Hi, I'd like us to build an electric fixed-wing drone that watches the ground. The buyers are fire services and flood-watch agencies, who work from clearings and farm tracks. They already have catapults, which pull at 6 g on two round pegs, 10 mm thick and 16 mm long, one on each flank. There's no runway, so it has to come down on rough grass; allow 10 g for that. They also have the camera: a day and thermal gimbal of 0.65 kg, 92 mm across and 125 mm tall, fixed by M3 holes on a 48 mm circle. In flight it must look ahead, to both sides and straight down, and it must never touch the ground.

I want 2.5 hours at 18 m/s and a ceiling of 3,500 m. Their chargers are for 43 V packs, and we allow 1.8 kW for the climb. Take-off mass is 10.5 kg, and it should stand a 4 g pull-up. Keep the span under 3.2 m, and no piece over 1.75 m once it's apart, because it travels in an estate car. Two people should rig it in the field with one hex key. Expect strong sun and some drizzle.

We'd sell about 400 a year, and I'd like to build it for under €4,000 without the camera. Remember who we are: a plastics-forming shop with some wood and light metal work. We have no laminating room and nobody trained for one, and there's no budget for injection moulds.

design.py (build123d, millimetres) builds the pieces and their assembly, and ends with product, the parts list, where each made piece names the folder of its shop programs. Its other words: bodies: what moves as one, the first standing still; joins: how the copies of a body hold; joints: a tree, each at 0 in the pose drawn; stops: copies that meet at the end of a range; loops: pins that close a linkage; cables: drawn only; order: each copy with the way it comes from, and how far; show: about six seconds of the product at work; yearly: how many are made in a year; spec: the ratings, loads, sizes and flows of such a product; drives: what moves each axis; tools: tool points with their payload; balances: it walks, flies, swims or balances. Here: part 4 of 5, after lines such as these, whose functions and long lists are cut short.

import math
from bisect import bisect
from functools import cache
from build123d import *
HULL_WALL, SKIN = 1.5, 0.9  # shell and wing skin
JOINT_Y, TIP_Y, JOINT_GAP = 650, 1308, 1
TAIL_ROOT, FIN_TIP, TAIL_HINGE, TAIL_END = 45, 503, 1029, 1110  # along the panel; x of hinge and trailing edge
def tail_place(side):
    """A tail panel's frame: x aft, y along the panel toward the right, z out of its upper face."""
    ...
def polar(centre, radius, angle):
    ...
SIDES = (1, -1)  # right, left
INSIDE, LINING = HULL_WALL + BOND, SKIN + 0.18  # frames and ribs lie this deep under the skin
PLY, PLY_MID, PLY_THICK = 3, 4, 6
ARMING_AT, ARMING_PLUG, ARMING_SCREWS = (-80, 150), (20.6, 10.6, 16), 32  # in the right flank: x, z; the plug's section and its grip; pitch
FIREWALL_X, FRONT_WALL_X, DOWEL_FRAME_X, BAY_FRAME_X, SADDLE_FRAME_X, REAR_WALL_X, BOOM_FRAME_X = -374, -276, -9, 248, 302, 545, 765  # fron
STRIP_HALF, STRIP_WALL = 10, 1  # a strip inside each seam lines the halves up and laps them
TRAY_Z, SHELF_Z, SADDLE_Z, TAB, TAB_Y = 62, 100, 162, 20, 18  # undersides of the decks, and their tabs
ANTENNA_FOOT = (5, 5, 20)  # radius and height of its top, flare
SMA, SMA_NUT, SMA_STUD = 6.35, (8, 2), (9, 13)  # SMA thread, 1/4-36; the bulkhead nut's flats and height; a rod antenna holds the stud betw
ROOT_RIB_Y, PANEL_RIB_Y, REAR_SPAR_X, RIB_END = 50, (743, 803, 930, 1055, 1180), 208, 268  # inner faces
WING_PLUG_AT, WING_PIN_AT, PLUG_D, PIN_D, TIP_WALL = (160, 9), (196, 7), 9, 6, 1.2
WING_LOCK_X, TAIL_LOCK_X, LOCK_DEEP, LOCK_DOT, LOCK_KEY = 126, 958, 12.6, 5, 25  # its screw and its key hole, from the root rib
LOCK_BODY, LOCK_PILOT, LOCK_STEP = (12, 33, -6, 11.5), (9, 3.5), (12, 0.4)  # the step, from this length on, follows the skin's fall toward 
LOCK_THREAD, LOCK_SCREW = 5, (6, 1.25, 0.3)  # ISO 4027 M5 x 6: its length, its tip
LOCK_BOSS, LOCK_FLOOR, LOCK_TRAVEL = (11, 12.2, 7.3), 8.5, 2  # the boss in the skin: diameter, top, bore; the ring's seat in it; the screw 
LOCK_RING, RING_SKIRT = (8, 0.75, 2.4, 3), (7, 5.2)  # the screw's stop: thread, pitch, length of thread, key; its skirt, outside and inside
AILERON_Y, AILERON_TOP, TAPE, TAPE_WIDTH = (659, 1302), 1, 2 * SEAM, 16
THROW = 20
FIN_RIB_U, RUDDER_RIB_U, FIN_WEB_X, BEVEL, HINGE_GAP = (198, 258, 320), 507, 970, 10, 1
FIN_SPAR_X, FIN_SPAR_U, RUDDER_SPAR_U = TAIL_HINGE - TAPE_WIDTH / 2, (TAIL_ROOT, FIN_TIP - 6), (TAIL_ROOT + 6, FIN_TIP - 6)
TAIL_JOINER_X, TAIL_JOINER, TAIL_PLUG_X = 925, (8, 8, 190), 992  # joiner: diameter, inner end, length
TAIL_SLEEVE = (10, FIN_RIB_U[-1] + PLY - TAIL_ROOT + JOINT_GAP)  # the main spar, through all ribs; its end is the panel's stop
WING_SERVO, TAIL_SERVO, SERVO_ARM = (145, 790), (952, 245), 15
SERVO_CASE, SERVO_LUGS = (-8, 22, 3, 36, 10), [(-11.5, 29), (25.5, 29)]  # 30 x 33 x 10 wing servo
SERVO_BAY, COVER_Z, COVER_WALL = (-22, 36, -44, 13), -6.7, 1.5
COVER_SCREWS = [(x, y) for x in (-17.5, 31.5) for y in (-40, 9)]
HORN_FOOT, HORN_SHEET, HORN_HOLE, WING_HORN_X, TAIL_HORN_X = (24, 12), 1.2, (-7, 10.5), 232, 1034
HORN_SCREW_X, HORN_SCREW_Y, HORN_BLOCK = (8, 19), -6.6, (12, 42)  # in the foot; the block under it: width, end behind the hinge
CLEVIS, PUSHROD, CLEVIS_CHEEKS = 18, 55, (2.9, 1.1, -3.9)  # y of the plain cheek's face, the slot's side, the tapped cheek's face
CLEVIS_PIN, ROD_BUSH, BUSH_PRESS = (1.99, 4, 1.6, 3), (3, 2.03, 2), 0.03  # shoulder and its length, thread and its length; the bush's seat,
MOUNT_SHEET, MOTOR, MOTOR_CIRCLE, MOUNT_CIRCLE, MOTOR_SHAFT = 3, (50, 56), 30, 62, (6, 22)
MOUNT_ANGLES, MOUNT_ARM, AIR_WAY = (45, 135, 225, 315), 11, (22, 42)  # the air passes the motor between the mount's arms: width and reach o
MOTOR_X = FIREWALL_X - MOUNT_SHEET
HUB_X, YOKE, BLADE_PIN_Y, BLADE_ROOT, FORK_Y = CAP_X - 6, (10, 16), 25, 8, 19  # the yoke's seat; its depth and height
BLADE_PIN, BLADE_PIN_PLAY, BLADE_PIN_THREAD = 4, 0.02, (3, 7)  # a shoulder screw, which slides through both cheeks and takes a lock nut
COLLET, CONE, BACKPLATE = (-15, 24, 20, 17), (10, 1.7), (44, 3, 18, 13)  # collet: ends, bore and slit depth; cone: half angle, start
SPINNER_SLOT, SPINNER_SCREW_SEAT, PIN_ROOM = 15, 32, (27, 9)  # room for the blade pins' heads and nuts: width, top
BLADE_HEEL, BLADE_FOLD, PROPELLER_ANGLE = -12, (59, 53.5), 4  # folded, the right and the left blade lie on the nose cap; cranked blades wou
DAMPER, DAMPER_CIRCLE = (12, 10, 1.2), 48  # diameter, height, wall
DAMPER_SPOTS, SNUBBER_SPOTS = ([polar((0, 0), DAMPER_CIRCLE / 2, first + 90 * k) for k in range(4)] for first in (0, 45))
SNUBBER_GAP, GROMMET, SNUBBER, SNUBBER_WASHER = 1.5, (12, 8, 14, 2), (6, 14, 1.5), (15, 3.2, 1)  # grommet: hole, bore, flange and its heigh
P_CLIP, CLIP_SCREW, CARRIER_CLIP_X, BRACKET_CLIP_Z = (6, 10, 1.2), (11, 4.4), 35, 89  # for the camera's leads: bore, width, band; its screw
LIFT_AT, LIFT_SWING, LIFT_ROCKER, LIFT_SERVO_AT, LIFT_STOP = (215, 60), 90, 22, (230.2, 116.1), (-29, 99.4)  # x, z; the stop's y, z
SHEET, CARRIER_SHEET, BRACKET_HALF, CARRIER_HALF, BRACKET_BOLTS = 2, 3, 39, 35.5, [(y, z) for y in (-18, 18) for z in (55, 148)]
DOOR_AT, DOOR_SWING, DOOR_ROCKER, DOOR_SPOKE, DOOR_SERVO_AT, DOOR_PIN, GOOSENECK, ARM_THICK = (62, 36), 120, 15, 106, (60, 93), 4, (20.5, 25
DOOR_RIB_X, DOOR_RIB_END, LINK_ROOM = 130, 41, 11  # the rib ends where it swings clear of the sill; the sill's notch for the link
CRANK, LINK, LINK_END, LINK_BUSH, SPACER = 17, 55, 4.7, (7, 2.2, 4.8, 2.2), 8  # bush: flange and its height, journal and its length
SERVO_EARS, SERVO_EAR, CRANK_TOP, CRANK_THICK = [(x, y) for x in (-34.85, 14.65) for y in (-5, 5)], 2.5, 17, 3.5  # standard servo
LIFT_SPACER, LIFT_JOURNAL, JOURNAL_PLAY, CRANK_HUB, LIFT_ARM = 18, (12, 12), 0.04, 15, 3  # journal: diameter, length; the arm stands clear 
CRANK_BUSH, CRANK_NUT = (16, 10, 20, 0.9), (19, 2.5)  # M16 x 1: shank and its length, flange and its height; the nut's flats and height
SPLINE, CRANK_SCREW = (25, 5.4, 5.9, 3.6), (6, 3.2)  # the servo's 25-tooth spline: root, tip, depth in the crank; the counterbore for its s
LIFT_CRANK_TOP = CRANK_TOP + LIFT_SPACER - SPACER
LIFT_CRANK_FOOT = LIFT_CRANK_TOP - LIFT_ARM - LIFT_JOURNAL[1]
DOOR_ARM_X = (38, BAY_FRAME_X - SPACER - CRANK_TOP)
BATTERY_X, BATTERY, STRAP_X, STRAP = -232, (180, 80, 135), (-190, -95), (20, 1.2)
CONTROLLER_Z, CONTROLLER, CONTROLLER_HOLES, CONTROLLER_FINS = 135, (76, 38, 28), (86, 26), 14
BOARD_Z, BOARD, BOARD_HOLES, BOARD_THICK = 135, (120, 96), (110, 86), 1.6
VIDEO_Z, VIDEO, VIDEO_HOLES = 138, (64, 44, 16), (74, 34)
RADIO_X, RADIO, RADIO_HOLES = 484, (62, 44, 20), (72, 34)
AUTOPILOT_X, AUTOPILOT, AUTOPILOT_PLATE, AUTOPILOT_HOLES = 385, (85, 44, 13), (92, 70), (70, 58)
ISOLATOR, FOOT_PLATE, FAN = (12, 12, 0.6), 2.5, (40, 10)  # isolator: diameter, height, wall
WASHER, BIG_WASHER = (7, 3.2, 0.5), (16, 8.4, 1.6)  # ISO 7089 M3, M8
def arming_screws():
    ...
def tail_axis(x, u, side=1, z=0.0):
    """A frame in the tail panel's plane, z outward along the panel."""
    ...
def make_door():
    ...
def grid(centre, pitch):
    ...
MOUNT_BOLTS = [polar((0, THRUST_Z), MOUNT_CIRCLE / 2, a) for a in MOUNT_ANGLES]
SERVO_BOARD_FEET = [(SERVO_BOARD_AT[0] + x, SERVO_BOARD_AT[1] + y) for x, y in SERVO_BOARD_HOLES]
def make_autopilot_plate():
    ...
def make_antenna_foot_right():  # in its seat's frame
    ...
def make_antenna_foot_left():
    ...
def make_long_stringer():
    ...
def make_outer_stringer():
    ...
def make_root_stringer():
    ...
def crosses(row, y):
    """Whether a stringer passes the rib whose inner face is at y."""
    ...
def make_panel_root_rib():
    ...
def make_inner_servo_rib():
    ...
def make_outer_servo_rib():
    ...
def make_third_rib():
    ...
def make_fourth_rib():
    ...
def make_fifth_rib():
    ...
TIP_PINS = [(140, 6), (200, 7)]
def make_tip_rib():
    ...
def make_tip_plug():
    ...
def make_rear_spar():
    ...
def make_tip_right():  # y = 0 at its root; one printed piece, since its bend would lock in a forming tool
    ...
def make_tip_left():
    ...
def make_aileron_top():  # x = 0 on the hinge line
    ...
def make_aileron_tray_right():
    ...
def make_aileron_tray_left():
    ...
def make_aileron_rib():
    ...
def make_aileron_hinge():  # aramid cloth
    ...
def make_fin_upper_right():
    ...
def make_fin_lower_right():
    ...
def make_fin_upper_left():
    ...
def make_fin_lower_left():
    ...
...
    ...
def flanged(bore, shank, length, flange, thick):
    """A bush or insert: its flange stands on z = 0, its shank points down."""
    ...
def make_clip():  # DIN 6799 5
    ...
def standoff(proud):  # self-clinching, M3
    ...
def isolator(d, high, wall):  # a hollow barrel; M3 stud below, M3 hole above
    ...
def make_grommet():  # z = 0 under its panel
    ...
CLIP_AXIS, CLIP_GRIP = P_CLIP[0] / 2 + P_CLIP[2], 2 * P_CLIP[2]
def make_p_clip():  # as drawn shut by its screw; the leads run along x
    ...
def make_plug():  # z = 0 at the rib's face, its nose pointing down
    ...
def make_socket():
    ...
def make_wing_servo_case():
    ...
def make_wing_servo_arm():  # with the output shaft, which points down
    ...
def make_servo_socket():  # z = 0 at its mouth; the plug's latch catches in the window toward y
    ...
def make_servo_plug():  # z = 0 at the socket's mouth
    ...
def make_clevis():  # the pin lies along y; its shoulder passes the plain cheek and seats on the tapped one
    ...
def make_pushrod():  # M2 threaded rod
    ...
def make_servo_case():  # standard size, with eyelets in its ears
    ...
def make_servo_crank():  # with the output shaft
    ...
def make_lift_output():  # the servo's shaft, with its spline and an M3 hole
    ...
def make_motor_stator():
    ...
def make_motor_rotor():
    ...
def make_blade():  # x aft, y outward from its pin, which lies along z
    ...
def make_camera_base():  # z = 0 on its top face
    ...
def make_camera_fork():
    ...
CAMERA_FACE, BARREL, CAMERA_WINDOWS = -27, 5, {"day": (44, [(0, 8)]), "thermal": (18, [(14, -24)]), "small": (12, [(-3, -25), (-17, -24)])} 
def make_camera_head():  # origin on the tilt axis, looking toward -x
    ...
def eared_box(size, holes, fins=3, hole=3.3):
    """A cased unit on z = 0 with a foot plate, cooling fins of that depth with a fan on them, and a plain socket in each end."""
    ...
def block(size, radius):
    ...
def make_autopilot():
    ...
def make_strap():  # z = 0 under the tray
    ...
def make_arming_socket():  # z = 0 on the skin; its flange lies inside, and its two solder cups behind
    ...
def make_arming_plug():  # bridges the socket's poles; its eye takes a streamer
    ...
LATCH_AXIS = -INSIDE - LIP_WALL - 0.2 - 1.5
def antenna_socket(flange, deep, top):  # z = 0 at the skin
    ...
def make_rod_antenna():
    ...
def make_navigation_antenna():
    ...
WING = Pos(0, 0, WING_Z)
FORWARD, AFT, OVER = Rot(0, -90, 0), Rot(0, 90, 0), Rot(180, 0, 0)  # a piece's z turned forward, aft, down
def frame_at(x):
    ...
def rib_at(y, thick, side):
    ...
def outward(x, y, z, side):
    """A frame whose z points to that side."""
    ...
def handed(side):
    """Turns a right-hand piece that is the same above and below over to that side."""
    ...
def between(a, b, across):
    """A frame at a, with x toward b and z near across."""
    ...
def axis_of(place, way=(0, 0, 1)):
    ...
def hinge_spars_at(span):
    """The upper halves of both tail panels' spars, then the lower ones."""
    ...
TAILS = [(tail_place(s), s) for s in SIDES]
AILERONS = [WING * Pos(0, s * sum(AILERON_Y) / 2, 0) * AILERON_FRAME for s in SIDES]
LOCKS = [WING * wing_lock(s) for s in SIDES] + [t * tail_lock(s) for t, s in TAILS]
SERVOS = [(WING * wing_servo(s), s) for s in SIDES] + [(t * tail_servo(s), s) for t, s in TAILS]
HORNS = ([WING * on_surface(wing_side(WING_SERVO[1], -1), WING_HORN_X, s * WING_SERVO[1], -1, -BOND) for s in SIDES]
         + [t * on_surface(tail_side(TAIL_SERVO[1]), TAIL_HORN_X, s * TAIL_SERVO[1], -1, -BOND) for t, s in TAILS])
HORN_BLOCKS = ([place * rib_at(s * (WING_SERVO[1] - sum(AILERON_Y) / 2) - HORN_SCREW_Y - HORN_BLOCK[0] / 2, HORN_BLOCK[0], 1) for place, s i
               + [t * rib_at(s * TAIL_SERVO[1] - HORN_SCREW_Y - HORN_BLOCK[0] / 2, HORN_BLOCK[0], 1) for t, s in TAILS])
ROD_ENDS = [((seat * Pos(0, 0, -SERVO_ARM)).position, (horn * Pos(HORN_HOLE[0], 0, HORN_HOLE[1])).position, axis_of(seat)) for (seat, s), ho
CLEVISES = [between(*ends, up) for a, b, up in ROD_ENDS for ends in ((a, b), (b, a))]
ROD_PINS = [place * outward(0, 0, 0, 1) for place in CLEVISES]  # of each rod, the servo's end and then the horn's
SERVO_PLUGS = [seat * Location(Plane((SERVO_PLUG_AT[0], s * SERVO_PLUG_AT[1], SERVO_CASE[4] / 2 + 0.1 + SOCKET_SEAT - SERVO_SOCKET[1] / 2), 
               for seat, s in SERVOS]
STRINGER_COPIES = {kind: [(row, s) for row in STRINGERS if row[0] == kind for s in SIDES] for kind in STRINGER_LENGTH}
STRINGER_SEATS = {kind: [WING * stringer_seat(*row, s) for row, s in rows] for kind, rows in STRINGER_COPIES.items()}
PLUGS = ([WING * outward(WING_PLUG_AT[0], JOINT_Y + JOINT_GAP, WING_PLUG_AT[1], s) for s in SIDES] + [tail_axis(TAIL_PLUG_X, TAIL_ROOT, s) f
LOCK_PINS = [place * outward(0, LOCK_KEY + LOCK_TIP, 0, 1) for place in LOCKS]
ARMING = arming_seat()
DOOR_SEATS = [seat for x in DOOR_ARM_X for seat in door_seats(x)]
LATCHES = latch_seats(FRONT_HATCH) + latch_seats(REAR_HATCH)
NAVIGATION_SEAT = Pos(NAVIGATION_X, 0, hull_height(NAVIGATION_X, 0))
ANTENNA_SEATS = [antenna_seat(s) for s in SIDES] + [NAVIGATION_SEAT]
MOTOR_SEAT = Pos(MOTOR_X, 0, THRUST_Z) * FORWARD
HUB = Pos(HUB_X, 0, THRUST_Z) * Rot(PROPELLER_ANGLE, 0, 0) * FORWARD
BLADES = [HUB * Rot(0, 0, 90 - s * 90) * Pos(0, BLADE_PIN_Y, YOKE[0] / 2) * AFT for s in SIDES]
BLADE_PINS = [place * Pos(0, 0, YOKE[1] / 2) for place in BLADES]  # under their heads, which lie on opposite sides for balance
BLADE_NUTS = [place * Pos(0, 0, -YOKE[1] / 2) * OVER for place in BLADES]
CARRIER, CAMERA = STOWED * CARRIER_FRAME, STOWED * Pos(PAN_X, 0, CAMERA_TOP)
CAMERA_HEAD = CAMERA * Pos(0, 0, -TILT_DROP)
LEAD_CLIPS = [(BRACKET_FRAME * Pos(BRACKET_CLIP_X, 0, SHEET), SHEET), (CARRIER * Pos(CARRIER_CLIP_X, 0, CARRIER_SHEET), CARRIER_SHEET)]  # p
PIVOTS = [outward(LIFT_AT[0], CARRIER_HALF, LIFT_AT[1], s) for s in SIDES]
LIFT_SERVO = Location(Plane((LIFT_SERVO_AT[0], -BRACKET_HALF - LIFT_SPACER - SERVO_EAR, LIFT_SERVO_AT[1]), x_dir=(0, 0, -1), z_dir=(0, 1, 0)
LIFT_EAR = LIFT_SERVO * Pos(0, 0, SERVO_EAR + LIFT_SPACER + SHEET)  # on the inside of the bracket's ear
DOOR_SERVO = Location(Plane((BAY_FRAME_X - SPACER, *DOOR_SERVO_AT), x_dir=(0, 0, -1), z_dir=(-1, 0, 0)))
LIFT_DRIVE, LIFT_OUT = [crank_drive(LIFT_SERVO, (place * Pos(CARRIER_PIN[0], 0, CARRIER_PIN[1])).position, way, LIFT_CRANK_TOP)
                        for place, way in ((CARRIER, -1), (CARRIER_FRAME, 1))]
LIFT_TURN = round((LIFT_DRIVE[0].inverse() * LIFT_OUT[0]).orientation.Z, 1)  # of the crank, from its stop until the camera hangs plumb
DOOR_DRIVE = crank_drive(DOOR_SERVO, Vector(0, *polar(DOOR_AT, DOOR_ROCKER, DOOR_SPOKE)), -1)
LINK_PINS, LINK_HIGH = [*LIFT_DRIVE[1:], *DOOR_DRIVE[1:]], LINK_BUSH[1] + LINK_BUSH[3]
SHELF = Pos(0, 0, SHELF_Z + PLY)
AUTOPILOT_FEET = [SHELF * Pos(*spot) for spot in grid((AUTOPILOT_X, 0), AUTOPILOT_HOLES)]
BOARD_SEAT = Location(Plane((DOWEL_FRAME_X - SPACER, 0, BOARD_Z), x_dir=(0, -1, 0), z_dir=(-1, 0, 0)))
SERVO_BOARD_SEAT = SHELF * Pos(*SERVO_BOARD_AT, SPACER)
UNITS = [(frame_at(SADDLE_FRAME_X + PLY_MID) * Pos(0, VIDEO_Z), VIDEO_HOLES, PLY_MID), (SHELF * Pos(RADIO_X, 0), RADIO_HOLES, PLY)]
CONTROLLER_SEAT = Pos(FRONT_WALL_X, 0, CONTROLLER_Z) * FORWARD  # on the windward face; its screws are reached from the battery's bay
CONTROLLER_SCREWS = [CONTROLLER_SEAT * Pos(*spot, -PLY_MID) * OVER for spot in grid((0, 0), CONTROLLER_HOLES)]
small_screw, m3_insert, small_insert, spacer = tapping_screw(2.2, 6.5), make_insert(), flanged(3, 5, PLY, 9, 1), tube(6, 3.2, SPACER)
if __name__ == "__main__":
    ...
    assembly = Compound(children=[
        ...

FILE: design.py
        *[WING * Pos(REAR_SPAR_X + PLY * (s < 0), 0, 0) * Rot(0, 0, 90 - s * 90) * frame_at(0) * make_rear_spar() for s in SIDES],  # Rear spar
        *[place * make_long_stringer() for place in STRINGER_SEATS["long"]],  # Long stringer
        *[place * make_outer_stringer() for place in STRINGER_SEATS["outer"]],  # Outer stringer
        *[place * make_root_stringer() for place in STRINGER_SEATS["root"]],  # Root stringer
        *[WING * rib_at(JOINT_Y + JOINT_GAP, PLY_THICK, s) * make_panel_root_rib() for s in SIDES],  # Panel root rib
        *[WING * rib_at(PANEL_RIB_Y[0], PLY, s) * make_inner_servo_rib() for s in SIDES],  # Inner servo rib
        *[WING * rib_at(PANEL_RIB_Y[1], PLY, s) * make_outer_servo_rib() for s in SIDES],  # Outer servo rib
        *[WING * rib_at(PANEL_RIB_Y[2], PLY, s) * make_third_rib() for s in SIDES],  # Third rib
        *[WING * rib_at(PANEL_RIB_Y[3], PLY, s) * make_fourth_rib() for s in SIDES],  # Fourth rib
        *[WING * rib_at(PANEL_RIB_Y[4], PLY, s) * make_fifth_rib() for s in SIDES],  # Fifth rib
        *[WING * rib_at(TIP_Y - PLY_MID, PLY_MID, s) * make_tip_rib() for s in SIDES],  # Tip rib
        *[WING * rib_at(TIP_Y, PLY, s) * make_tip_plug() for s in SIDES],  # Tip plug
        *[WING * outward(x, TIP_Y - 8, z, s) * tube(4, 0, 16, 0.4) for x, z in TIP_PINS for s in SIDES],  # Tip pin
        WING * Pos(0, TIP_Y, 0) * make_tip_right(),  # Tip right-1
        WING * Pos(0, -TIP_Y, 0) * make_tip_left(),  # Tip left-1
        *[place * Pos(0, 0, -AILERON_TOP) * make_aileron_top() for place in AILERONS],  # Aileron top
        AILERONS[0] * make_aileron_tray_right(),  # Aileron tray right-1
        AILERONS[1] * make_aileron_tray_left(),  # Aileron tray left-1
        *[place * make_aileron_rib() for place in HORN_BLOCKS[:2]],  # Aileron rib
        *[place * Pos(0, 0, -AILERON_TOP - TAPE) * make_aileron_hinge() for place in AILERONS],  # Aileron hinge

        tail_place(1) * make_fin_upper_right(),  # Fin upper right-1
        tail_place(1) * make_fin_lower_right(),  # Fin lower right-1
        tail_place(-1) * make_fin_upper_left(),  # Fin upper left-1
        tail_place(-1) * make_fin_lower_left(),  # Fin lower left-1
        tail_place(1) * make_rudder_skin_a(),  # Rudder skin A-1
        tail_place(-1) * make_rudder_skin_b(),  # Rudder skin B-1
        tail_place(1) * make_rudder_skin_c(),  # Rudder skin C-1
        tail_place(-1) * make_rudder_skin_d(),  # Rudder skin D-1
        *[t * handed(s) * make_fin_nose_strip() for t, s in TAILS],  # Fin nose strip
        *[t * handed(s) * frame_at(FIN_WEB_X) * make_fin_web() for t, s in TAILS],  # Fin web
        *[place * make_fin_spar() for place in hinge_spars_at(FIN_SPAR_U)],  # Fin spar
        *[place * make_rudder_spar() for place in hinge_spars_at(RUDDER_SPAR_U)],  # Rudder spar
        *[t * rib_at(TAIL_ROOT, PLY_MID, s) * make_fin_root_rib() for t, s in TAILS],  # Fin root rib
        *[t * rib_at(FIN_RIB_U[0], PLY, s) * make_fin_inner_rib() for t, s in TAILS],  # Fin inner rib
        *[t * rib_at(FIN_RIB_U[1], PLY, s) * make_fin_middle_rib() for t, s in TAILS],  # Fin middle rib
        *[t * rib_at(FIN_RIB_U[2], PLY, s) * make_fin_outer_rib() for t, s in TAILS],  # Fin outer rib
        *[t * rib_at(RUDDER_RIB_U, PLY, s) * make_rudder_rib() for t, s in TAILS],  # Rudder rib
        *[place * make_horn_rib() for place in HORN_BLOCKS[2:]],  # Horn rib
        *[t * handed(s) * Pos(TAIL_HINGE, 0, -TAPE / 2) * make_rudder_hinge() for t, s in TAILS],  # Rudder hinge
        *[tail_axis(TAIL_JOINER_X, TAIL_ROOT - JOINT_GAP, s) * tube(TAIL_SLEEVE[0], TAIL_JOINER[0] + 0.1, TAIL_SLEEVE[1]) for s in SIDES],  # Tail sleeve
        *[tail_axis(TAIL_JOINER_X, TAIL_JOINER[1], s) * tube(TAIL_JOINER[0], 0, TAIL_JOINER[2], 0.6) for s in SIDES],  # Tail joiner

        *[place * make_lock_body() for place in LOCKS],  # Lock body
        *[place * make_lock_pin() for place in LOCK_PINS[:2]],  # Lock pin
        *[place * Pos(0, 0, 0.05 - LOCK_RIB_FACE) * make_clip() for place in LOCK_PINS[:2]],  # Lock clip
        *[place * make_tail_lock_pin() for place in LOCK_PINS[2:]],  # Tail lock pin
        *[place * Pos(0, LOCK_KEY, LOCK_SCREW_TOP) * make_lock_screw() for place in LOCKS],  # Lock screw
        *[place * Pos(0, LOCK_KEY, LOCK_FLOOR) * make_lock_ring() for place in LOCKS],  # Lock ring
        *[place * Pos(0, LOCK_DOT, LOCK_DEEP) * button_screw(5) for place in LOCKS],  # Lock body screw
        *[place * make_plug() for place in PLUGS],  # Plug
        *[place * Pos(0, 0, -JOINT_GAP) * make_socket() for place in PLUGS],  # Socket
        *[seat * make_servo_frame_right() for seat, s in SERVOS[::2]],  # Servo frame right
        *[seat * make_servo_frame_left() for seat, s in SERVOS[1::2]],  # Servo frame left
        *[seat * make_servo_cover_right() for seat, s in SERVOS[::2]],  # Servo cover right
        *[seat * make_servo_cover_left() for seat, s in SERVOS[1::2]],  # Servo cover left
        *[seat * handed(s) * make_wing_servo_case() for seat, s in SERVOS],  # Flight servo
        *[seat * Location(Plane((0, 0, 0), x_dir=(0, 0, -1), z_dir=(0, s, 0))) * make_wing_servo_arm() for seat, s in SERVOS],  # Flight servo arm
        *[place * make_servo_socket() for place in SERVO_PLUGS],  # Servo socket
        *[place * make_servo_plug() for place in SERVO_PLUGS],  # Servo plug
        *[seat * Pos(x, -s * y, -1) * OVER * small_screw for seat, s in SERVOS for x, y in SERVO_LUGS],  # Servo screw
        *[seat * Pos(x, s * y, COVER_Z) * OVER * small_screw for seat, s in SERVOS for x, y in COVER_SCREWS],  # Cover screw
        *[place * make_horn() for place in HORNS],  # Horn
        *[place * Pos(x, HORN_SCREW_Y, HORN_SHEET) * tapping_screw(2.2, 9.5) for place in HORNS for x in HORN_SCREW_X],  # Horn screw
        *[place * make_clevis() for place in CLEVISES],  # Clevis
        *[place * Pos(0, 0, CLEVIS_CHEEKS[0]) * make_clevis_screw() for place in ROD_PINS],  # Clevis screw
        *[place * make_rod_bush() for place in ROD_PINS[1::2]],  # Rod bush
        *[between(a, b, up) * Pos(((b - a).length - PUSHROD) / 2, 0, 0) * FORWARD * make_pushrod() for a, b, up in ROD_ENDS],  # Pushrod

        MOTOR_SEAT * Pos(0, 0, -MOUNT_SHEET) * make_motor_mount(),  # Motor mount-1
        MOTOR_SEAT * make_motor_stator(),  # Motor stator-1
        MOTOR_SEAT * make_motor_rotor(),  # Motor rotor-1
        *[MOTOR_SEAT * Pos(*polar((0, 0), MOTOR_CIRCLE / 2, a), -MOUNT_SHEET) * OVER * cap_screw(4, 8) for a in MOUNT_ANGLES],  # Motor screw
        *[Pos(MOTOR_X, *spot) * FORWARD * cap_screw(4, 10) for spot in MOUNT_BOLTS],  # Mount screw
        HUB * make_collet(),  # Collet-1
        HUB * make_backplate(),  # Backplate-1
        HUB * make_yoke(),  # Yoke-1
        HUB * Pos(0, 0, YOKE[0]) * tube(*BIG_WASHER),  # Hub washer-1
        HUB * Pos(0, 0, YOKE[0] + BIG_WASHER[2]) * lock_nut(8),  # Hub nut-1
        HUB * make_spinner(),  # Spinner-1
        HUB * Pos(0, 0, SPINNER_SCREW_SEAT) * cap_screw(3, 16),  # Spinner screw-1
        *[place * make_blade() for place in BLADES],  # Blade
        *[place * make_blade_pin() for place in BLADE_PINS],  # Blade pin
        *[place * tube(*WASHER) for place in BLADE_NUTS],  # Blade washer
        *[place * Pos(0, 0, WASHER[2]) * lock_nut(3) for place in BLADE_NUTS],  # Blade nut

        Location() * make_door(),  # Door-1
        frame_at(DOOR_RIB_X) * make_door_rib(),  # Door rib-1
        *[place * small_screw for place in DOOR_SEATS],  # Door screw
        frame_at(DOOR_ARM_X[0]) * make_front_door_arm(),  # Front door arm-1
        frame_at(DOOR_ARM_X[1]) * make_rear_door_arm(),  # Rear door arm-1
        DOOR_DRIVE[2] * m3_insert,  # Door insert-1
        *[place * make_door_pin() for place in (Pos(DOWEL_FRAME_X + PLY_THICK, *DOOR_AT) * AFT, Pos(BAY_FRAME_X, *DOOR_AT) * FORWARD)],  # Door pin
        DOOR_SERVO * make_servo_case(),  # Door servo-1
        DOOR_DRIVE[0] * make_servo_crank(),  # Door crank-1
        *[DOOR_SERVO * Pos(*spot, -SPACER) * spacer for spot in SERVO_EARS],  # Servo spacer
        *[DOOR_SERVO * Pos(*spot, SERVO_EAR) * tapping_screw(2.9, 16) for spot in SERVO_EARS],  # Door servo screw
        BRACKET_FRAME * make_camera_bracket(),  # Camera bracket-1
        *[Pos(BAY_FRAME_X - SHEET, *spot) * FORWARD * cap_screw(4, 8) for spot in BRACKET_BOLTS],  # Bracket screw

        *[LIFT_EAR * Pos(*spot) * OVER * standoff(LIFT_SPACER) for spot in SERVO_EARS],  # Standoff
        BRACKET_FRAME * Pos(*BRACKET_STOP) * standoff(SPACER),  # Lift stop-1
        LIFT_EAR * make_crank_bush(),  # Crank bush-1
        LIFT_EAR * Pos(0, 0, -SHEET) * OVER * nut(CRANK_BUSH[0], *CRANK_NUT),  # Crank nut-1
        LIFT_SERVO * make_servo_case(),  # Lift servo-1
        LIFT_DRIVE[0] * make_lift_output(),  # Lift output-1
        LIFT_DRIVE[0] * make_lift_crank(),  # Lift crank-1
        LIFT_DRIVE[0] * Pos(0, 0, LIFT_CRANK_TOP - CRANK_SCREW[1]) * cap_screw(3, 12),  # Crank screw-1
        *[LIFT_SERVO * Pos(*spot) * OVER * cap_screw(3, 8) for spot in SERVO_EARS],  # Lift servo screw
        *[drive[1] * Pos(0, 0, LINK_BUSH[1] + 0.1) * make_link() for drive in (LIFT_DRIVE, DOOR_DRIVE)],  # Link
        *[place * make_link_bush() for place in LINK_PINS],  # Link bush
        *[place * Pos(0, 0, LINK_HIGH) * tube(*WASHER) for place in LINK_PINS],  # Link washer
        *[place * Pos(0, 0, LINK_HIGH + WASHER[2]) * cap_screw(3, 8) for place in LINK_PINS],  # Link screw
        CARRIER * make_camera_carrier(),  # Camera carrier-1
        *[place * flanged(6, 8, 3, 12, 1) for place in PIVOTS],  # Pivot bush
        *[place * Pos(0, 0, BRACKET_HALF - CARRIER_HALF) * make_pivot_pin() for place in PIVOTS],  # Pivot pin
        *[place * Pos(0, 0, BRACKET_HALF - CARRIER_HALF - PIVOT_GRIP - CLIP_GROOVE[1]) * make_clip() for place in PIVOTS],  # Pivot clip
        *[CAMERA * Pos(*spot) * isolator(*DAMPER) for spot in DAMPER_SPOTS],  # Camera damper
        *[CARRIER * Pos(*spot, CARRIER_SHEET) * button_screw(8) for spot in DAMPER_SPOTS],  # Damper screw
        *[CARRIER * Pos(*spot) * make_grommet() for spot in SNUBBER_SPOTS],  # Snubber grommet
        *[CAMERA * Pos(*spot) * make_snubber() for spot in SNUBBER_SPOTS],  # Snubber
        *[CAMERA * Pos(*spot, SNUBBER_TOP) * tube(*SNUBBER_WASHER) for spot in SNUBBER_SPOTS],  # Snubber washer
        *[CAMERA * Pos(*spot, SNUBBER_TOP + SNUBBER_WASHER[2]) * cap_screw(3, 25) for spot in SNUBBER_SPOTS],  # Snubber screw
        *[place * make_p_clip() for place, sheet in LEAD_CLIPS],  # Lead clip
        *[place * Pos(0, CLIP_SCREW[0], CLIP_GRIP) * button_screw(12, 4) for place, sheet in LEAD_CLIPS],  # Clip screw
        *[place * Pos(0, CLIP_SCREW[0], -sheet) * OVER * lock_nut(4) for place, sheet in LEAD_CLIPS],  # Clip nut
        CAMERA * make_camera_base(),  # Camera base-1
        CAMERA * make_camera_fork(),  # Camera fork-1
        CAMERA_HEAD * make_camera_head(),  # Camera head-1
        *[CAMERA_HEAD * Pos(CAMERA_FACE, *spot) * FORWARD * tube(CAMERA_WINDOWS["day"][0], 0, 1) for spot in CAMERA_WINDOWS["day"][1]],  # Day window
        *[CAMERA_HEAD * Pos(CAMERA_FACE, *spot) * FORWARD * tube(CAMERA_WINDOWS["thermal"][0], 0, BARREL) for spot in CAMERA_WINDOWS["thermal"][1]],  # Thermal window
        *[CAMERA_HEAD * Pos(CAMERA_FACE, *spot) * FORWARD * tube(CAMERA_WINDOWS["small"][0], 0, BARREL) for spot in CAMERA_WINDOWS["small"][1]],  # Small window

        Pos(BATTERY_X + BATTERY[0] / 2, 0, TRAY_Z + PLY_MID) * block(BATTERY, 6),  # Battery-1
        *[Pos(x, 0, TRAY_Z) * make_strap() for x in STRAP_X],  # Strap
        BOARD_SEAT * make_power_board(),  # Power board-1
        *[BOARD_SEAT * Pos(*spot, -SPACER) * spacer for spot in grid((0, 0), BOARD_HOLES)],  # Board spacer
        *[BOARD_SEAT * Pos(*spot, BOARD_THICK) * tapping_screw(2.9, 16) for spot in grid((0, 0), BOARD_HOLES)],  # Board screw
        SERVO_BOARD_SEAT * make_servo_board(),  # Servo board-1
        *[SHELF * Pos(*spot) * spacer for spot in SERVO_BOARD_FEET],  # Servo board spacer
        *[SHELF * Pos(*spot, -PLY) * OVER * small_insert for spot in SERVO_BOARD_FEET],  # Servo board insert
        *[SHELF * Pos(*spot, SPACER + BOARD_THICK) * cap_screw(3, 16) for spot in SERVO_BOARD_FEET],  # Servo board screw
        CONTROLLER_SEAT * eared_box(CONTROLLER, CONTROLLER_HOLES, CONTROLLER_FINS, 3),  # Motor controller-1
        *[place * tube(*WASHER) for place in CONTROLLER_SCREWS],  # Controller washer
        *[place * Pos(0, 0, WASHER[2]) * cap_screw(3, 8) for place in CONTROLLER_SCREWS],  # Controller screw
        UNITS[0][0] * eared_box(VIDEO, VIDEO_HOLES),  # Video computer-1
        UNITS[1][0] * eared_box(RADIO, RADIO_HOLES),  # Radio-1
        *[place * Pos(*spot, FOOT_PLATE) * cap_screw(3, 8) for place, holes, wall in UNITS for spot in grid((0, 0), holes)],  # Unit screw
        *[place * Pos(*spot, -wall) * OVER * small_insert for place, holes, wall in UNITS for spot in grid((0, 0), holes)],  # Unit insert
        *[place * isolator(*ISOLATOR) for place in AUTOPILOT_FEET],  # Autopilot damper
        *[place * Pos(0, 0, -PLY) * OVER * small_insert for place in AUTOPILOT_FEET],  # Damper insert
        *[place * Pos(0, 0, ISOLATOR[1] + PLY) * cap_screw(3, 8) for place in AUTOPILOT_FEET],  # Plate screw
        SHELF * Pos(AUTOPILOT_X, 0, ISOLATOR[1]) * make_autopilot_plate(),  # Autopilot plate-1
        SHELF * Pos(AUTOPILOT_X, 0, ISOLATOR[1] + PLY) * make_autopilot(),  # Autopilot-1
        ARMING * make_arming_socket(),  # Arming socket-1
        ARMING * make_arming_plug(),  # Arming plug-1
        *[place * button_screw(5) for place in arming_screws()],  # Arming screw
        ANTENNA_SEATS[0] * make_antenna_foot_right(),  # Antenna foot right-1
        ANTENNA_SEATS[1] * make_antenna_foot_left(),  # Antenna foot left-1
        *[place * antenna_socket(9.4, 2.9, SMA_STUD[1]) for place in ANTENNA_SEATS[:2]],  # Antenna socket
        *[place * Pos(0, 0, ANTENNA_FOOT[1]) * nut(SMA, *SMA_NUT) for place in ANTENNA_SEATS[:2]],  # Antenna nut
        NAVIGATION_SEAT * antenna_socket(13, INSIDE + STRIP_WALL + 0.25, 9),  # Navigation socket-1
        *[place * make_rod_antenna() for place in ANTENNA_SEATS[:2]],  # Rod antenna
        NAVIGATION_SEAT * make_navigation_antenna(),  # Navigation antenna-1
    ])


# ================================================================ product
GREY, BLACK = "#a3a8b8 paint", "#18181a plastic"
ALUMINIUM, SHEET_METAL = "aluminium 6061-T6", "aluminium 5052-H32"
HANDS = {1: "right", 2: "left"}


def made(material, finish, *names):
    return {name: {"folder": name.lower().replace(" ", "_"), "material": material, "finish": finish} for name in names}


def bought(what, material, finish, grams, *threads, **words):
    return {"bought": what, "material": material, "finish": finish, "grams": grams, **({"threads": list(threads)} if threads else {}), **words}


def thread(d, start, end, male=False, pitch=None):
    return {"male": male, "d": d, "pitch": pitch or {1.6: 0.35, 2: 0.4, 3: 0.5, 4: 0.7, 5: 0.8, 6: 1, 8: 1.25, SMA: 0.706}[d], "from": list(start), "to": list(end)}


def copies(name, *numbers):
    return [f"{name}-{n}" for n in numbers]


def run(name, last, first=1):
    return copies(name, *range(first, last + 1))


def of(n, *names):
    return [f"{name}-{n}" for name in names]


def quartet(name, n):
    return run(name, 4 * n, 4 * n - 3)


def stringers(kinds, way, sides=SIDES, rib=None):
    """The copies of these kinds on the upper (way 1) or lower skin; with a rib's y, those that pass it."""
    return [f"{kind.capitalize()} stringer-{k}" for kind in kinds for k, (row, s) in enumerate(STRINGER_COPIES[kind], 1)
            if row[1] == way and s in sides and (rib is None or crosses(row, rib))]


def xyz(point):
    return [round(v, 4) for v in (point.position if isinstance(point, Location) else Vector(point))]


def glued(pieces, *others):
    return [[a, b, "glue"] for a in pieces for b in others]


def put(pieces, way, travel=30, **words):
    return {"put": [pieces] if isinstance(pieces, str) else pieces, "from": xyz(axis_of(way) if isinstance(way, Location) else way), "travel": travel, **words}


def group(name, *steps_):
    return {"group": name, "steps": [{"put": [step]} if isinstance(step, str) else step for step in steps_]}


def hinge(name, on, place, way=(0, 0, 1), **words):
    return {"name": name, "type": "hinge", "on": on, "moves": name, "at": xyz(place), "axis": xyz(axis_of(place, way)), **words}


CARBON = ("PA6-GF30", "#202024 plastic")
FLIGHT_SERVO, CAMERA_UNIT = "thin wing servo 10 mm, metal gears, 7.4 V, 1 N m", "day and thermal camera gimbal with pan and tilt servo motors, 12 V 15 W"
MOTOR_UNIT, LATCH_UNIT = "brushless outrunner motor 50 x 56 with index sensor, 12S, 160 rpm/V, 1.8 kW", "spring hatch latch, 3 mm bolt"
LIFT_UNIT, DOOR_UNIT = [f"standard digital servo with {end} and position output, 12 V, {torque} N m" for end, torque in (("25-tooth spline", 3.2), ("tapped crank", 0.6))]
ARMING_UNIT, CAMERA_GREY = "anti-spark arming plug and panel socket XT90-S, 90 A", "#b4b8be paint"
CRANK_THREAD = thread(3, (CRANK, 0, CRANK_TOP), (CRANK, 0, CRANK_TOP - CRANK_THICK))
PIECES = {
    **made("ASA", GREY, "Fuselage right", "Fuselage left", "Front hatch", "Rear hatch", "Door", "Tail root right", "Tail root left", "Centre upper skin",
           "Centre lower skin", "Panel upper right", "Panel lower right", "Panel upper left", "Panel lower left", "Tip right", "Tip left", "Aileron top",
           "Aileron tray right", "Aileron tray left", "Fin upper right", "Fin lower right", "Fin upper left", "Fin lower left", "Rudder skin A", "Rudder skin B",
           "Rudder skin C", "Rudder skin D", "Servo cover right", "Servo cover left", "Antenna foot right", "Antenna foot left"),
    **made("ASA", "white plastic", "Nose cap", "Spinner"),
    **made("ASA", BLACK, "Front lip", "Rear lip", "Front skid", "Rear skid", "Nose ring", "Peg pad", "Tail block", "Probe holder", "Servo frame right",
           "Servo frame left", "Front door arm", "Rear door arm", "Door rib", "Door sill", "Aileron rib", "Horn rib", "Front keel strip", "Rear keel strip",
           "Front back strip", "Rear back strip", "Centre nose strip", "Panel nose strip right", "Panel nose strip left", "Fin nose strip"),
    **made("plywood", "plywood", "Firewall", "Front wall", "Dowel frame", "Bay frame", "Saddle frame", "Rear wall", "Boom frame", "Battery tray",
           "Battery stop", "Saddle plate", "Avionics shelf", "Autopilot plate", "Centre web", "Root rib", "Centre rib", "Front former", "Dowel doubler",
           "Rear former", "Screw plate", "Panel web", "Rear spar", "Inner servo rib", "Outer servo rib", "Third rib", "Fourth rib", "Fifth rib", "Tip plug",
           "Centre rear spar", "Saddle rail", "Fin web", "Rudder rib", "Fin inner rib", "Fin middle rib", "Fin outer rib", "End rib", "Fin root rib"),
    **made("spruce", "spruce", "Fin spar", "Rudder spar", "Centre stringer", "Long stringer", "Outer stringer", "Root stringer"),
    **made("plywood", GREY, "Panel root rib", "Tip rib"),
    **made("fabric", "#2a2a2c fabric", "Aileron hinge", "Rudder hinge", "Inlet screen"),
    **made("foam", "black rubber", "Saddle seal"),
    **made(SHEET_METAL, "aluminium", "Motor mount", "Horn", "Camera bracket", "Camera carrier", "Link"),
    **made(ALUMINIUM, "aluminium", "Launch peg", "Wing bush", "Lock body", "Backplate", "Snubber"),
    **made("aluminium 7075-T6", "aluminium", "Collet", "Yoke", "Lift crank"),
    **made("stainless steel 303", "stainless steel", "Pivot pin", "Door pin", "Lock ring"),
    **made("alloy steel 42CrMo4", "zinc steel", "Lock pin", "Tail lock pin"),
    **made("brass C360", "brass", "Link bush", "Dowel bush", "Rod bush", "Crank bush"),
    **made("FR4", "green plastic", "Power board", "Servo board"),
    **{name: {"bought": size} for size, names in {
        "TAPPING 2.2x6.5": ("Cap screw", "Servo screw", "Cover screw", "Door screw"), "TAPPING 2.2x9.5": ("Horn screw",),
        "TAPPING 2.9x16": ("Board screw", "Door servo screw"),
        "ISO4762 M3x8": ("Lift servo screw", "Link screw", "Plate screw", "Unit screw", "Controller screw"), "ISO4762 M3x10": ("Peg screw",),
        "ISO4762 M3x12": ("Crank screw",), "ISO4762 M3x16": ("Spinner screw", "Servo board screw"), "ISO4762 M3x25": ("Snubber screw",),
        "ISO4762 M4x8": ("Motor screw", "Bracket screw"), "ISO4762 M4x10": ("Mount screw",),
        "ISO7380 M3x5": ("Lock body screw", "Arming screw"), "ISO7380 M3x8": ("Damper screw",), "ISO7380 M4x12": ("Clip screw",),
        "ISO10511 M3": ("Blade nut",), "ISO10511 M4": ("Clip nut",), "ISO7040 M8": ("Hub nut",), "ISO7089 M3": ("Link washer", "Blade washer", "Controller washer"),
        "ISO7089 M8": ("Hub washer",), "ISO2338 6x24": ("Wing dowel",), "ISO2338 6x20": ("Wing pin",), "ISO2338 4x16": ("Tip pin",),
        "INSERT M3x4": ("Peg insert", "Door insert"), "STANDOFF M3x20": ("Standoff",), "STANDOFF M3x10": ("Lift stop",), "DIN6799 5": ("Pivot clip", "Lock clip"),
        "ROD M2x55": ("Pushrod",)}.items() for name in names},
    **dict.fromkeys(("Unit insert", "Damper insert", "Servo board insert"), bought("flanged bond-in insert M3", ALUMINIUM, "aluminium", 0.25, thread(3, (0, 0, 1), (0, 0, -PLY)))),
    "Cable bush": bought("flanged cable bush 14 x 12, nylon", "PA6", BLACK, 0.4),
    "Arming socket": bought(ARMING_UNIT, "PA6", BLACK, 12, *[thread(3, (s * ARMING_SCREWS / 2, 0, -HULL_WALL - 0.1), (s * ARMING_SCREWS / 2, 0, -HULL_WALL - 3.6))
                                                             for s in SIDES]),
    "Arming plug": bought(ARMING_UNIT, "PA6", "red plastic", 12),
    # two and a half turns of its key run it up against the ring, which keeps it in; it then stands 1.1 clear of the pin, and 0.85 at its longest
    "Lock screw": bought("cone-point set screw M5 x 6, ISO 4027, with nylon patch", "alloy steel 42CrMo4", "blackened steel", 0.55,
                         thread(LOCK_THREAD, (0, 0, 0), (0, 0, (LOCK_THREAD - LOCK_SCREW[1]) / 2 - LOCK_SCREW[0]), True)),
    "Blade pin": bought("shoulder screw 4 x 16, M3, 12.9", "alloy steel 42CrMo4", "blackened steel", 2.7,
                        thread(3, (0, 0, -YOKE[1] - 1.5), (0, 0, -YOKE[1] - BLADE_PIN_THREAD[1]), True)),
    "Clevis screw": bought("precision shoulder screw 2 x 4, M1.6", "stainless steel 303", "stainless steel", 0.27,
                           thread(CLEVIS_PIN[2], (0, 0, -CLEVIS_PIN[1] - 0.4), (0, 0, -CLEVIS_PIN[1] - CLEVIS_PIN[3]), True)),
    "Servo socket": bought("keyed latching wire socket, 3 poles, 3 A", "PA6", BLACK, 0.6), "Servo plug": bought("keyed latching wire plug, 3 poles, 3 A", "PA6", "white plastic", 0.4),
    "Crank nut": bought("thin lock nut M16 x 1, brass", "brass C360", "brass", 2.3, thread(CRANK_BUSH[0], (0, 0, 0), (0, 0, CRANK_NUT[1]), pitch=1)),
    "Snubber grommet": bought("rubber grommet, hole 12, bore 8, panel 3", "rubber EPDM", "black rubber", 0.7),
    "Snubber washer": bought("penny washer M3, 15 x 1", "stainless steel 304", "stainless steel", 1.3),
    "Lead clip": bought("P-clip 6, nylon", "PA6", BLACK, 0.65, flexible=True),
    "Frame insert": bought("flanged bond-in insert M4", ALUMINIUM, "aluminium", 0.7, thread(4, (0, 0, 1), (0, 0, -PLY_THICK))),
    "Wing insert": bought("flanged bond-in insert M6", "stainless steel 303", "stainless steel", 4.7, thread(6, (0, 0, 1.5), (0, 0, -PLY_THICK))),
    "Wing screw": bought("bail-head hand screw M6 x 50", "stainless steel 304", "chrome", 28, thread(6, (0, 0, -25), (0, 0, -50), True)),
    "Latch case": bought(LATCH_UNIT, "PA6", BLACK, 1.4), "Latch bolt": bought(LATCH_UNIT, "stainless steel 303", "blackened steel", 1.1),
    "Centre cap": bought("pultruded carbon strip 12 x 2", *CARBON, 48), "Panel cap": bought("pultruded carbon strip 10 x 1.5", *CARBON, 15),
    "Wing sleeve": bought("carbon tube 22 x 20", *CARBON, 16), "Wing joiner": bought("ground carbon tube 20 x 16", *CARBON, 51),
    "Tail sleeve": bought("carbon tube 10 x 8", *CARBON, 12), "Tail joiner": bought("carbon rod 8", *CARBON, 15),
    "Plug": bought("keyed blind-mate plug with flanged metal shell, 6 poles, 5 A", ALUMINIUM, "aluminium", 2),
    "Socket": bought("keyed blind-mate socket with flanged metal shell, 6 poles, 5 A, insert floating by 0.5", ALUMINIUM, "aluminium", 2),
    "Wing connector": bought("keyed blind-mate plug, 12 sprung contacts and one coaxial, 5 A", "PA6", BLACK, 7),
    "Wing socket": bought("keyed blind-mate socket, 12 contacts and one coaxial, 5 A, insert floating by 0.5", "PA6", BLACK, 6),
    "Flight servo": bought(FLIGHT_SERVO, ALUMINIUM, BLACK, 26), "Flight servo arm": bought(FLIGHT_SERVO, ALUMINIUM, "aluminium", 2),
    "Clevis": bought("clevis M2 with a tapped cheek", ALUMINIUM, "aluminium", 0.8, thread(2, (CLEVIS, 0, 0), (8, 0, 0)),
                     thread(CLEVIS_PIN[2], (0, -CLEVIS_CHEEKS[1], 0), (0, CLEVIS_CHEEKS[2], 0))),
    "Motor stator": bought(MOTOR_UNIT, ALUMINIUM, "black paint", 250, *[thread(4, (*polar((0, 0), MOTOR_CIRCLE / 2, a), 0), (*polar((0, 0), MOTOR_CIRCLE / 2, a), 7))
                                                                        for a in MOUNT_ANGLES]),
    "Motor rotor": bought(MOTOR_UNIT, "steel C45", "black paint", 150),
    "Blade": bought("folding carbon propeller blade 19 x 12, root 8, pin 4", *CARBON, 28),
    "Door servo": bought(DOOR_UNIT, "PA6", BLACK, 38), "Door crank": bought(DOOR_UNIT, ALUMINIUM, "aluminium", 2, CRANK_THREAD),
    "Lift servo": bought(LIFT_UNIT, "PA6", BLACK, 63),
    "Lift output": bought(LIFT_UNIT, "steel C45", "ground steel", 1.3, thread(3, (0, 0, LIFT_CRANK_FOOT + SPLINE[3]), (0, 0, LIFT_CRANK_FOOT + SPLINE[3] - 5.5))),
    **dict.fromkeys(("Servo spacer", "Board spacer", "Servo board spacer"), bought("round spacer M3 x 8, bore 3.2, outside 6, nylon", "PA6", "white plastic", 0.19)),
    "Pivot bush": bought("flanged plain bush 6 x 8 x 4, flange 12, plastic", "PA6", "grey plastic", 0.22),
    # four of them carry 650 g at 25 Hz, and pass on a fifth of the propeller's shake at 60 Hz
    "Camera damper": bought("hollow silicone isolator 12 x 10, 4 N/mm, M3 stud and hole", "silicone", "black rubber", 1.4, thread(3, (0, 0, 0), (0, 0, -6), True),
                            thread(3, (0, 0, DAMPER[1]), (0, 0, DAMPER[1] - 3))),
    # four of them carry 70 g at 24 Hz, well under the propeller's 60 to 105
    "Autopilot damper": bought("hollow silicone isolator 12 x 12, 0.4 N/mm, M3 stud and hole", "silicone", "#5a8fd0 rubber", 1.2, thread(3, (0, 0, 0), (0, 0, -6), True),
                               thread(3, (0, 0, ISOLATOR[1]), (0, 0, ISOLATOR[1] - 3))),
    "Camera base": bought(CAMERA_UNIT, ALUMINIUM, CAMERA_GREY, 110, *[thread(3, (*spot, 0), (*spot, -9)) for spot in DAMPER_SPOTS + SNUBBER_SPOTS]),
    "Camera fork": bought(CAMERA_UNIT, ALUMINIUM, CAMERA_GREY, 170), "Camera head": bought(CAMERA_UNIT, ALUMINIUM, CAMERA_GREY, 364),
    "Day window": bought(CAMERA_UNIT, "glass", "#16243c plastic", 4), "Thermal window": bought(CAMERA_UNIT, "glass", BLACK, 1.4),
    "Small window": bought(CAMERA_UNIT, "glass", BLACK, 0.3),
    "Battery": bought("lithium-ion pack 12S4P 21700, 43 V 22 Ah, with protection board, 60 A fuse, thermistor and anti-spark XT90-S plug", "PVC", "#24488c plastic", 3600),
    "Strap": bought("hook-and-loop battery strap 20", "fabric", "black fabric", 8),
    "Motor controller": bought("brushless motor controller 12S 60 A with brake, propeller parking, heat sink and fan", ALUMINIUM, "black paint", 130,
                               *[thread(3, (*spot, 0), (*spot, FOOT_PLATE)) for spot in grid((0, 0), CONTROLLER_HOLES)]),
    "Video computer": bought("video computer 12 V 8 W with heat sink and fan", ALUMINIUM, "black paint", 87),
    "Radio": bought("digital data and video radio 12 V 10 W with heat sink and fan", ALUMINIUM, "aluminium", 102),
    "Autopilot": bought("autopilot with inertial sensors, barometer and satellite receiver, 5 V 3 W", "ABS", BLACK, 55),
    "Airspeed sensor": bought("differential pressure sensor 5 V, I2C", "ABS", BLACK, 4), "Pitot tube": bought("pitot-static tube 6", ALUMINIUM, "aluminium", 5),
    "Probe antenna": bought("sleeve antenna 10 x 46", "ABS", BLACK, 8),
    "Antenna socket": bought("SMA bulkhead socket", "brass C360", "gold", 6, thread(SMA, (0, 0, ANTENNA_FOOT[1] - 1), (0, 0, SMA_STUD[1]), True)),
    "Antenna nut": bought("SMA bulkhead nut, 1/4-36", "brass C360", "gold", 0.4, thread(SMA, (0, 0, 0), (0, 0, SMA_NUT[1]))),
    "Navigation socket": bought("SMA flange socket", "brass C360", "gold", 7, thread(SMA, (0, 0, 0), (0, 0, 9), True)),
    "Rod antenna": bought("rod antenna 14 x 88, SMA", "ABS", BLACK, 16, thread(SMA, (0, 0, SMA_STUD[0]), (0, 0, SMA_STUD[1]))),
    "Navigation antenna": bought("helical satellite navigation antenna 44, SMA", "ABS", BLACK, 42, thread(SMA, (0, 0, 0.1), (0, 0, 9))),
}
PIECES["Collet"]["threads"] = [thread(8, (0, 0, YOKE[0]), (0, 0, COLLET[1]), True), thread(3, (0, 0, COLLET[1]), (0, 0, COLLET[1] - 10))]
PIECES["Lock ring"]["threads"] = [thread(LOCK_RING[0], (0, 0, RING_HIGH - LOCK_RING[2]), (0, 0, RING_HIGH), True, LOCK_RING[1])]
PIECES["Lock body"]["threads"] = [thread(LOCK_RING[0], (0, LOCK_KEY, LOCK_BOSS[1]), (0, LOCK_KEY, LOCK_BOSS[1] - LOCK_RING[2]), pitch=LOCK_RING[1]),
                                  thread(LOCK_THREAD, (0, LOCK_KEY, LOCK_FLOOR), (0, LOCK_KEY, PIN_D / 2)), thread(3, (0, LOCK_DOT, LOCK_BODY[3]), (0, LOCK_DOT, PIN_D / 2))]

SHELLS, CENTRE_SKINS = of(1, "Fuselage right", "Fuselage left"), of(1, "Centre upper skin", "Centre lower skin")
PANEL_RIBS, FIN_RIBS = ("Inner servo rib", "Outer servo rib", "Third rib", "Fourth rib", "Fifth rib"), ("Fin inner rib", "Fin middle rib", "Fin outer rib")
PANEL_STRINGERS = ("long", "outer", "root")
SURFACES = dict(enumerate(("right aileron", "left aileron", "right ruddervator", "left ruddervator"), 1))
SURFACE_HINGES = [place * Pos(0, 0, -AILERON_TOP - TAPE / 2) for place in AILERONS] + [t * Pos(TAIL_HINGE, s * TAIL_SERVO[1], 0) for t, s in TAILS]
LATCH_NAMES = ("front hatch nose latch", "front hatch tail latch", "rear hatch nose latch", "rear hatch tail latch")
LATCH_TRAVEL, TILT_RANGE = 6, (-110, 20)
UPWARD, DOWNWARD, AHEAD, ASTERN, RIGHTWARD, LEFTWARD = (0, 0, 1), (0, 0, -1), (-1, 0, 0), (1, 0, 0), (0, 1, 0), (0, -1, 0)


def skins(part, n):
    return of(1, f"{part} upper {HANDS[n]}", f"{part} lower {HANDS[n]}")


def rudder_skins(n):
    """Upper, lower."""
    return [f"Rudder skin {letter}-1" for letter in "ABCD"[n - 1::2]]


def horn_pieces(k):
    return [*of(k, "Horn", "Rod bush"), *copies("Horn screw", 2 * k - 1, 2 * k)]


def servo_piece(name, k):
    return f"{name} {HANDS[2 - k % 2]}-{(k + 1) // 2}"


def rod_pieces(k):
    return [f"Pushrod-{k}", *copies("Clevis", 2 * k - 1, 2 * k), *copies("Clevis screw", 2 * k - 1, 2 * k)]


def link_pin(k):
    return of(k, "Link bush", "Link washer", "Link screw")


BODIES = {
    "airframe": [],
    "propeller": of(1, "Motor rotor", "Collet", "Backplate", "Yoke", "Hub washer", "Hub nut", "Spinner", "Spinner screw")
    + run("Blade pin", 2) + run("Blade washer", 2) + run("Blade nut", 2),
    **{f"{hand} blade": of(n, "Blade") for n, hand in HANDS.items()},
    **{SURFACES[n]: of(n, "Aileron top", "Aileron rib", "Aileron hinge") + [f"Aileron tray {hand}-1"] + horn_pieces(n) for n, hand in HANDS.items()},
    **{SURFACES[n + 2]: rudder_skins(n) + copies("Rudder spar", n, n + 2) + of(n, "Rudder rib", "Horn rib", "Rudder hinge") + horn_pieces(n + 2) for n in HANDS},
    **{f"{name} servo": of(k, "Flight servo arm") for k, name in SURFACES.items()},
    **{f"{name} rod": rod_pieces(k) for k, name in SURFACES.items()},
    "door": of(1, "Door", "Door rib", "Front door arm", "Rear door arm", "Door insert") + run("Door screw", 4) + link_pin(4),
    "door servo": ["Door crank-1"] + link_pin(3), "door link": ["Link-2"],
    "camera lift": of(1, "Camera carrier", "Camera base") + run("Pivot bush", 2) + link_pin(2) + of(2, "Lead clip", "Clip screw", "Clip nut")
    + [piece for name in ("Camera damper", "Damper screw", "Snubber", "Snubber grommet", "Snubber washer", "Snubber screw") for piece in run(name, 4)],
    "lift servo": of(1, "Lift output", "Lift crank", "Crank screw") + link_pin(1), "lift link": ["Link-1"],
    "camera pan": ["Camera fork-1"], "camera tilt": of(1, "Camera head", "Day window", "Thermal window") + run("Small window", 2),
    "arming plug": ["Arming plug-1"], "front hatch": ["Front hatch-1"] + run("Latch case", 2), "rear hatch": ["Rear hatch-1"] + run("Latch case", 4, 3),
    **{name: of(k, "Latch bolt") for k, name in enumerate(LATCH_NAMES, 1)},
}

JOINS = (glued(of(1, "Front lip", "Rear lip", "Front skid", "Rear skid", "Nose ring", "Firewall", "Front wall", "Dowel frame", "Bay frame", "Saddle frame",
                  "Rear wall", "Boom frame", "Battery tray", "Saddle plate", "Avionics shelf", "Tail block", "Door sill", "Front keel strip",
                  "Rear keel strip", "Front back strip", "Rear back strip"), *SHELLS)
         + glued(of(1, "Boom frame", "Navigation socket"), "Rear back strip-1") + glued(["Door rib-1"], "Door-1") + glued(["Inlet screen-1"], SHELLS[0])
         + glued(SHELLS[:1], SHELLS[1]) + glued(of(1, "Front wall", "Dowel frame") + run("Battery stop", 2), "Battery tray-1")
         + glued(of(1, "Dowel frame", "Bay frame", "Saddle frame", "Wing insert", "Wing socket") + run("Saddle rail", 2), "Saddle plate-1")
         + glued(of(1, "Saddle frame", "Rear wall") + quartet("Unit insert", 2) + run("Damper insert", 4) + run("Servo board insert", 5), "Avionics shelf-1")
         + glued(run("Frame insert", 4), "Firewall-1") + glued(quartet("Unit insert", 1), "Saddle frame-1")
         + glued(run("Cable bush", 2) + run("Dowel bush", 2) + of(1, "Saddle seal", "Door pin"), "Dowel frame-1")
         + glued(run("Cable bush", 4, 3) + run("Frame insert", 8, 5) + ["Door pin-2"], "Bay frame-1")
         + glued(run("Latch case", 2), "Front hatch-1") + glued(run("Latch case", 4, 3), "Rear hatch-1")
         + glued(["Pitot tube-1"], "Probe holder-1") + glued(["Probe antenna-1"], "Probe holder-2")
         + glued(run("Probe holder", 2) + run("Centre rib", 8, 7) + of(2, "Centre cap"), CENTRE_SKINS[1])
         + glued(of(1, "Centre lower skin", "Centre cap", "Front former", "Rear former"), CENTRE_SKINS[0])
         + glued(run("Root rib", 2) + run("Centre rib", 6) + run("End rib", 2), *CENTRE_SKINS, "Centre web-1", "Centre rear spar-1")
         + glued(run("Centre cap", 2) + run("Centre rib", 8, 7), "Centre web-1") + glued(run("Centre nose strip", 2) + ["Centre rear spar-1"], *CENTRE_SKINS)
         + glued(of(1, "Front former", "Dowel doubler", "Rear former", "Screw plate"), *run("Root rib", 2)) + glued(of(1, "Wing bush", "Wing connector"), "Screw plate-1")
         + glued(run("Wing dowel", 2), "Front former-1", "Dowel doubler-1") + glued(["Dowel doubler-1"], "Front former-1")
         + [[piece, "Camera bracket-1", "press"] for piece in run("Standoff", 4) + ["Lift stop-1"]]
         + [[piece, "Camera carrier-1", "press"] for piece in run("Pivot bush", 2)]
         + [[*of(k, "Rod bush", "Horn"), "press"] for k in SURFACES]
         + [[f"Servo socket-{k}", *other] for k in SURFACES for other in ((servo_piece("Servo frame", k), "glue"), (f"Servo plug-{k}", "snap"))]
         + [["Collet-1", "Motor rotor-1", "clamp"]]  # the hub nut draws the slit cone into the backplate
         + [[piece, *other] for piece in run("Strap", 2) for other in (("Battery-1", "tie"), ("Battery tray-1", "glue"))])
JOINS += glued(["Autopilot-1"], "Autopilot plate-1") + glued(["Airspeed sensor-1"], "End rib-1")
JOINS += [["Door insert-1", "Rear door arm-1", "press"]] + [[piece, f"Peg pad-{n}", "press"] for n in HANDS for piece in quartet("Peg insert", n)]
JOINS += ([[piece, f"Clevis-{k}", "glue"] for k in range(1, 9) for piece in (f"Clevis screw-{k}", f"Pushrod-{(k + 1) // 2}")]
          + glued(["Spinner screw-1"], "Collet-1") + glued(["Crank screw-1"], "Lift output-1") + glued(run("Motor screw", 4), "Motor stator-1")
          + [[*of(k, "Mount screw", "Frame insert"), "glue"] for k in range(1, 5)]
          + [[*pair, "glue"] for pair in zip(run("Link screw", 4), of(1, "Lift crank", "Camera carrier", "Door crank", "Door insert"))])

for n, hand in HANDS.items():
    JOINS += (glued([f"Peg pad-{n}", f"Antenna foot {hand}-1", f"Tail root {hand}-1"], SHELLS[n - 1]) + glued(of(n, "Antenna socket"), f"Antenna foot {hand}-1")
              + glued(of(n, "Wing sleeve", "Wing pin", "Socket"), f"End rib-{n}") + glued(of(n, "Wing sleeve"), f"Centre rib-{n + 4}")
              + [[*pair, "glue"] for pair in (skins("Panel", n), skins("Fin", n), rudder_skins(n))]
              + glued(of(n, "Panel root rib", "Tip rib", "Rear spar", *PANEL_RIBS) + [f"Panel nose strip {hand}-1"], *skins("Panel", n))
              + glued(of(n, "Panel root rib", *PANEL_RIBS) + copies("Panel cap", n, n + 2), f"Panel web-{n}")
              + glued(of(n, "Panel cap", "Aileron hinge"), skins("Panel", n)[0]) + glued(of(n + 2, "Panel cap"), skins("Panel", n)[1])
              + glued(of(n, "Panel root rib", "Wing joiner", *PANEL_RIBS[:2]), f"Wing sleeve-{n + 2}") + glued(of(n, "Plug", "Lock body"), f"Panel root rib-{n}")
              + glued([servo_piece("Servo frame", n)], *of(n, *PANEL_RIBS[:2])) + glued(copies("Tip pin", n, n + 2), *of(n, "Tip rib", "Tip plug"))
              + glued([f"Tip {hand}-1"], *of(n, "Tip rib", "Tip plug"))
              + glued(of(n, "Aileron hinge", "Aileron rib") + [f"Aileron tray {hand}-1"], f"Aileron top-{n}") + glued(of(n, "Horn", "Aileron rib"), f"Aileron tray {hand}-1")
              + glued(of(n, "Fin root rib", "Fin web", "Fin nose strip", "Rudder hinge", *FIN_RIBS), *skins("Fin", n)) + glued(of(n, "Fin web"), f"Fin outer rib-{n}")
              + glued(of(n, "Rudder hinge", "Fin root rib", *FIN_RIBS), *copies("Fin spar", n, n + 2))
              + glued(of(n, "Rudder hinge", "Horn rib"), *copies("Rudder spar", n, n + 2)) + glued(of(n, "Rudder rib", "Horn rib", "Rudder hinge"), *rudder_skins(n))
              + [[*pair, "glue"] for pair in zip(copies("Fin spar", n, n + 2) + copies("Rudder spar", n, n + 2), skins("Fin", n) + rudder_skins(n))]
              + glued(of(n + 2, "Horn"), rudder_skins(n)[1]) + glued(of(n, "Fin root rib", "Tail joiner", *FIN_RIBS), f"Tail sleeve-{n}")
              + glued(of(n + 2, "Plug", "Lock body"), f"Fin root rib-{n}") + glued([servo_piece("Servo frame", n + 2)], *of(n, *FIN_RIBS[:2]))
              + glued(of(n, "Tail lock pin"), "Tail block-1") + glued(of(n + 2, "Socket"), f"Tail root {hand}-1"))
    for way, centre_skin, panel_skin_ in zip(SIDES, CENTRE_SKINS, skins("Panel", n)):
        side = [SIDES[n - 1]]
        JOINS += glued(stringers(["centre"], way, side), centre_skin) + glued(stringers(PANEL_STRINGERS, way, side), panel_skin_)
        JOINS += [join for name, y in zip(PANEL_RIBS, PANEL_RIB_Y) for join in glued(stringers(PANEL_STRINGERS, way, side, y), f"{name}-{n}")]
        JOINS += glued(stringers(["centre"], way, side)[:-1 if way > 0 else None], *copies("Centre rib", n, n + 2, n + 4, n + 6))
    JOINS += glued(stringers(["centre"], 1, side)[-1:], CENTRE_SKINS[1])

JOINTS = [
    hinge("propeller", "airframe", HUB),
    *[hinge(f"{hand} blade", "propeller", place, (0, 0, -1), range=[BLADE_HEEL, fold], holds_by="load") for hand, place, fold in zip(HANDS.values(), BLADES, BLADE_FOLD)],
    *[joint for (k, name), place, (seat, s), tape in zip(SURFACES.items(), SURFACE_HINGES, SERVOS, run("Aileron hinge", 2) + run("Rudder hinge", 2)) for joint in (
        hinge(name, "airframe", place, RIGHTWARD, range=[-THROW, THROW], flexes=tape), hinge(f"{name} servo", "airframe", seat, RIGHTWARD),
        hinge(f"{name} rod", f"{name} servo", seat * Pos(0, 0, -SERVO_ARM), RIGHTWARD))],
    hinge("door", "airframe", Pos(DOOR_ARM_X[1], *DOOR_AT), ASTERN, range=[0, DOOR_SWING]),
    hinge("door servo", "airframe", DOOR_SERVO * Pos(0, 0, CRANK_TOP)), hinge("door link", "door servo", DOOR_DRIVE[1]),
    hinge("camera lift", "airframe", Pos(LIFT_AT[0], 0, LIFT_AT[1]), (0, -1, 0)),
    hinge("lift servo", "airframe", LIFT_SERVO * Pos(0, 0, LIFT_CRANK_TOP), range=[0, LIFT_TURN], after={"door": DOOR_SWING}), hinge("lift link", "lift servo", LIFT_DRIVE[1]),
    hinge("camera pan", "camera lift", CAMERA, after={"door": DOOR_SWING, "lift servo": LIFT_TURN}),
    hinge("camera tilt", "camera pan", CAMERA_HEAD, RIGHTWARD, range=list(TILT_RANGE), after={"door": DOOR_SWING, "lift servo": LIFT_TURN}),
    *[{**hinge(name, "airframe", Pos(place.position), range=[0, 30], after=dict.fromkeys(LATCH_NAMES[k:k + 2], LATCH_TRAVEL), comes_out=True, holds_by="hand"),
       "type": "slide"}
      for name, place, k in (("front hatch", LATCHES[0], 0), ("rear hatch", LATCHES[2], 2))],
    *[{**hinge(name, name.rsplit(" ", 2)[0], place * Pos(0, 0, LATCH_AXIS), AHEAD, range=[0, LATCH_TRAVEL]), "type": "slide"}
      for name, place in zip(LATCH_NAMES, LATCHES)],
    # its sprung contacts hold it with 40 N
    {**hinge("arming plug", "airframe", ARMING, range=[0, 15], comes_out=True, holds_by=of(1, "Arming plug", "Arming socket")), "type": "slide"},
]
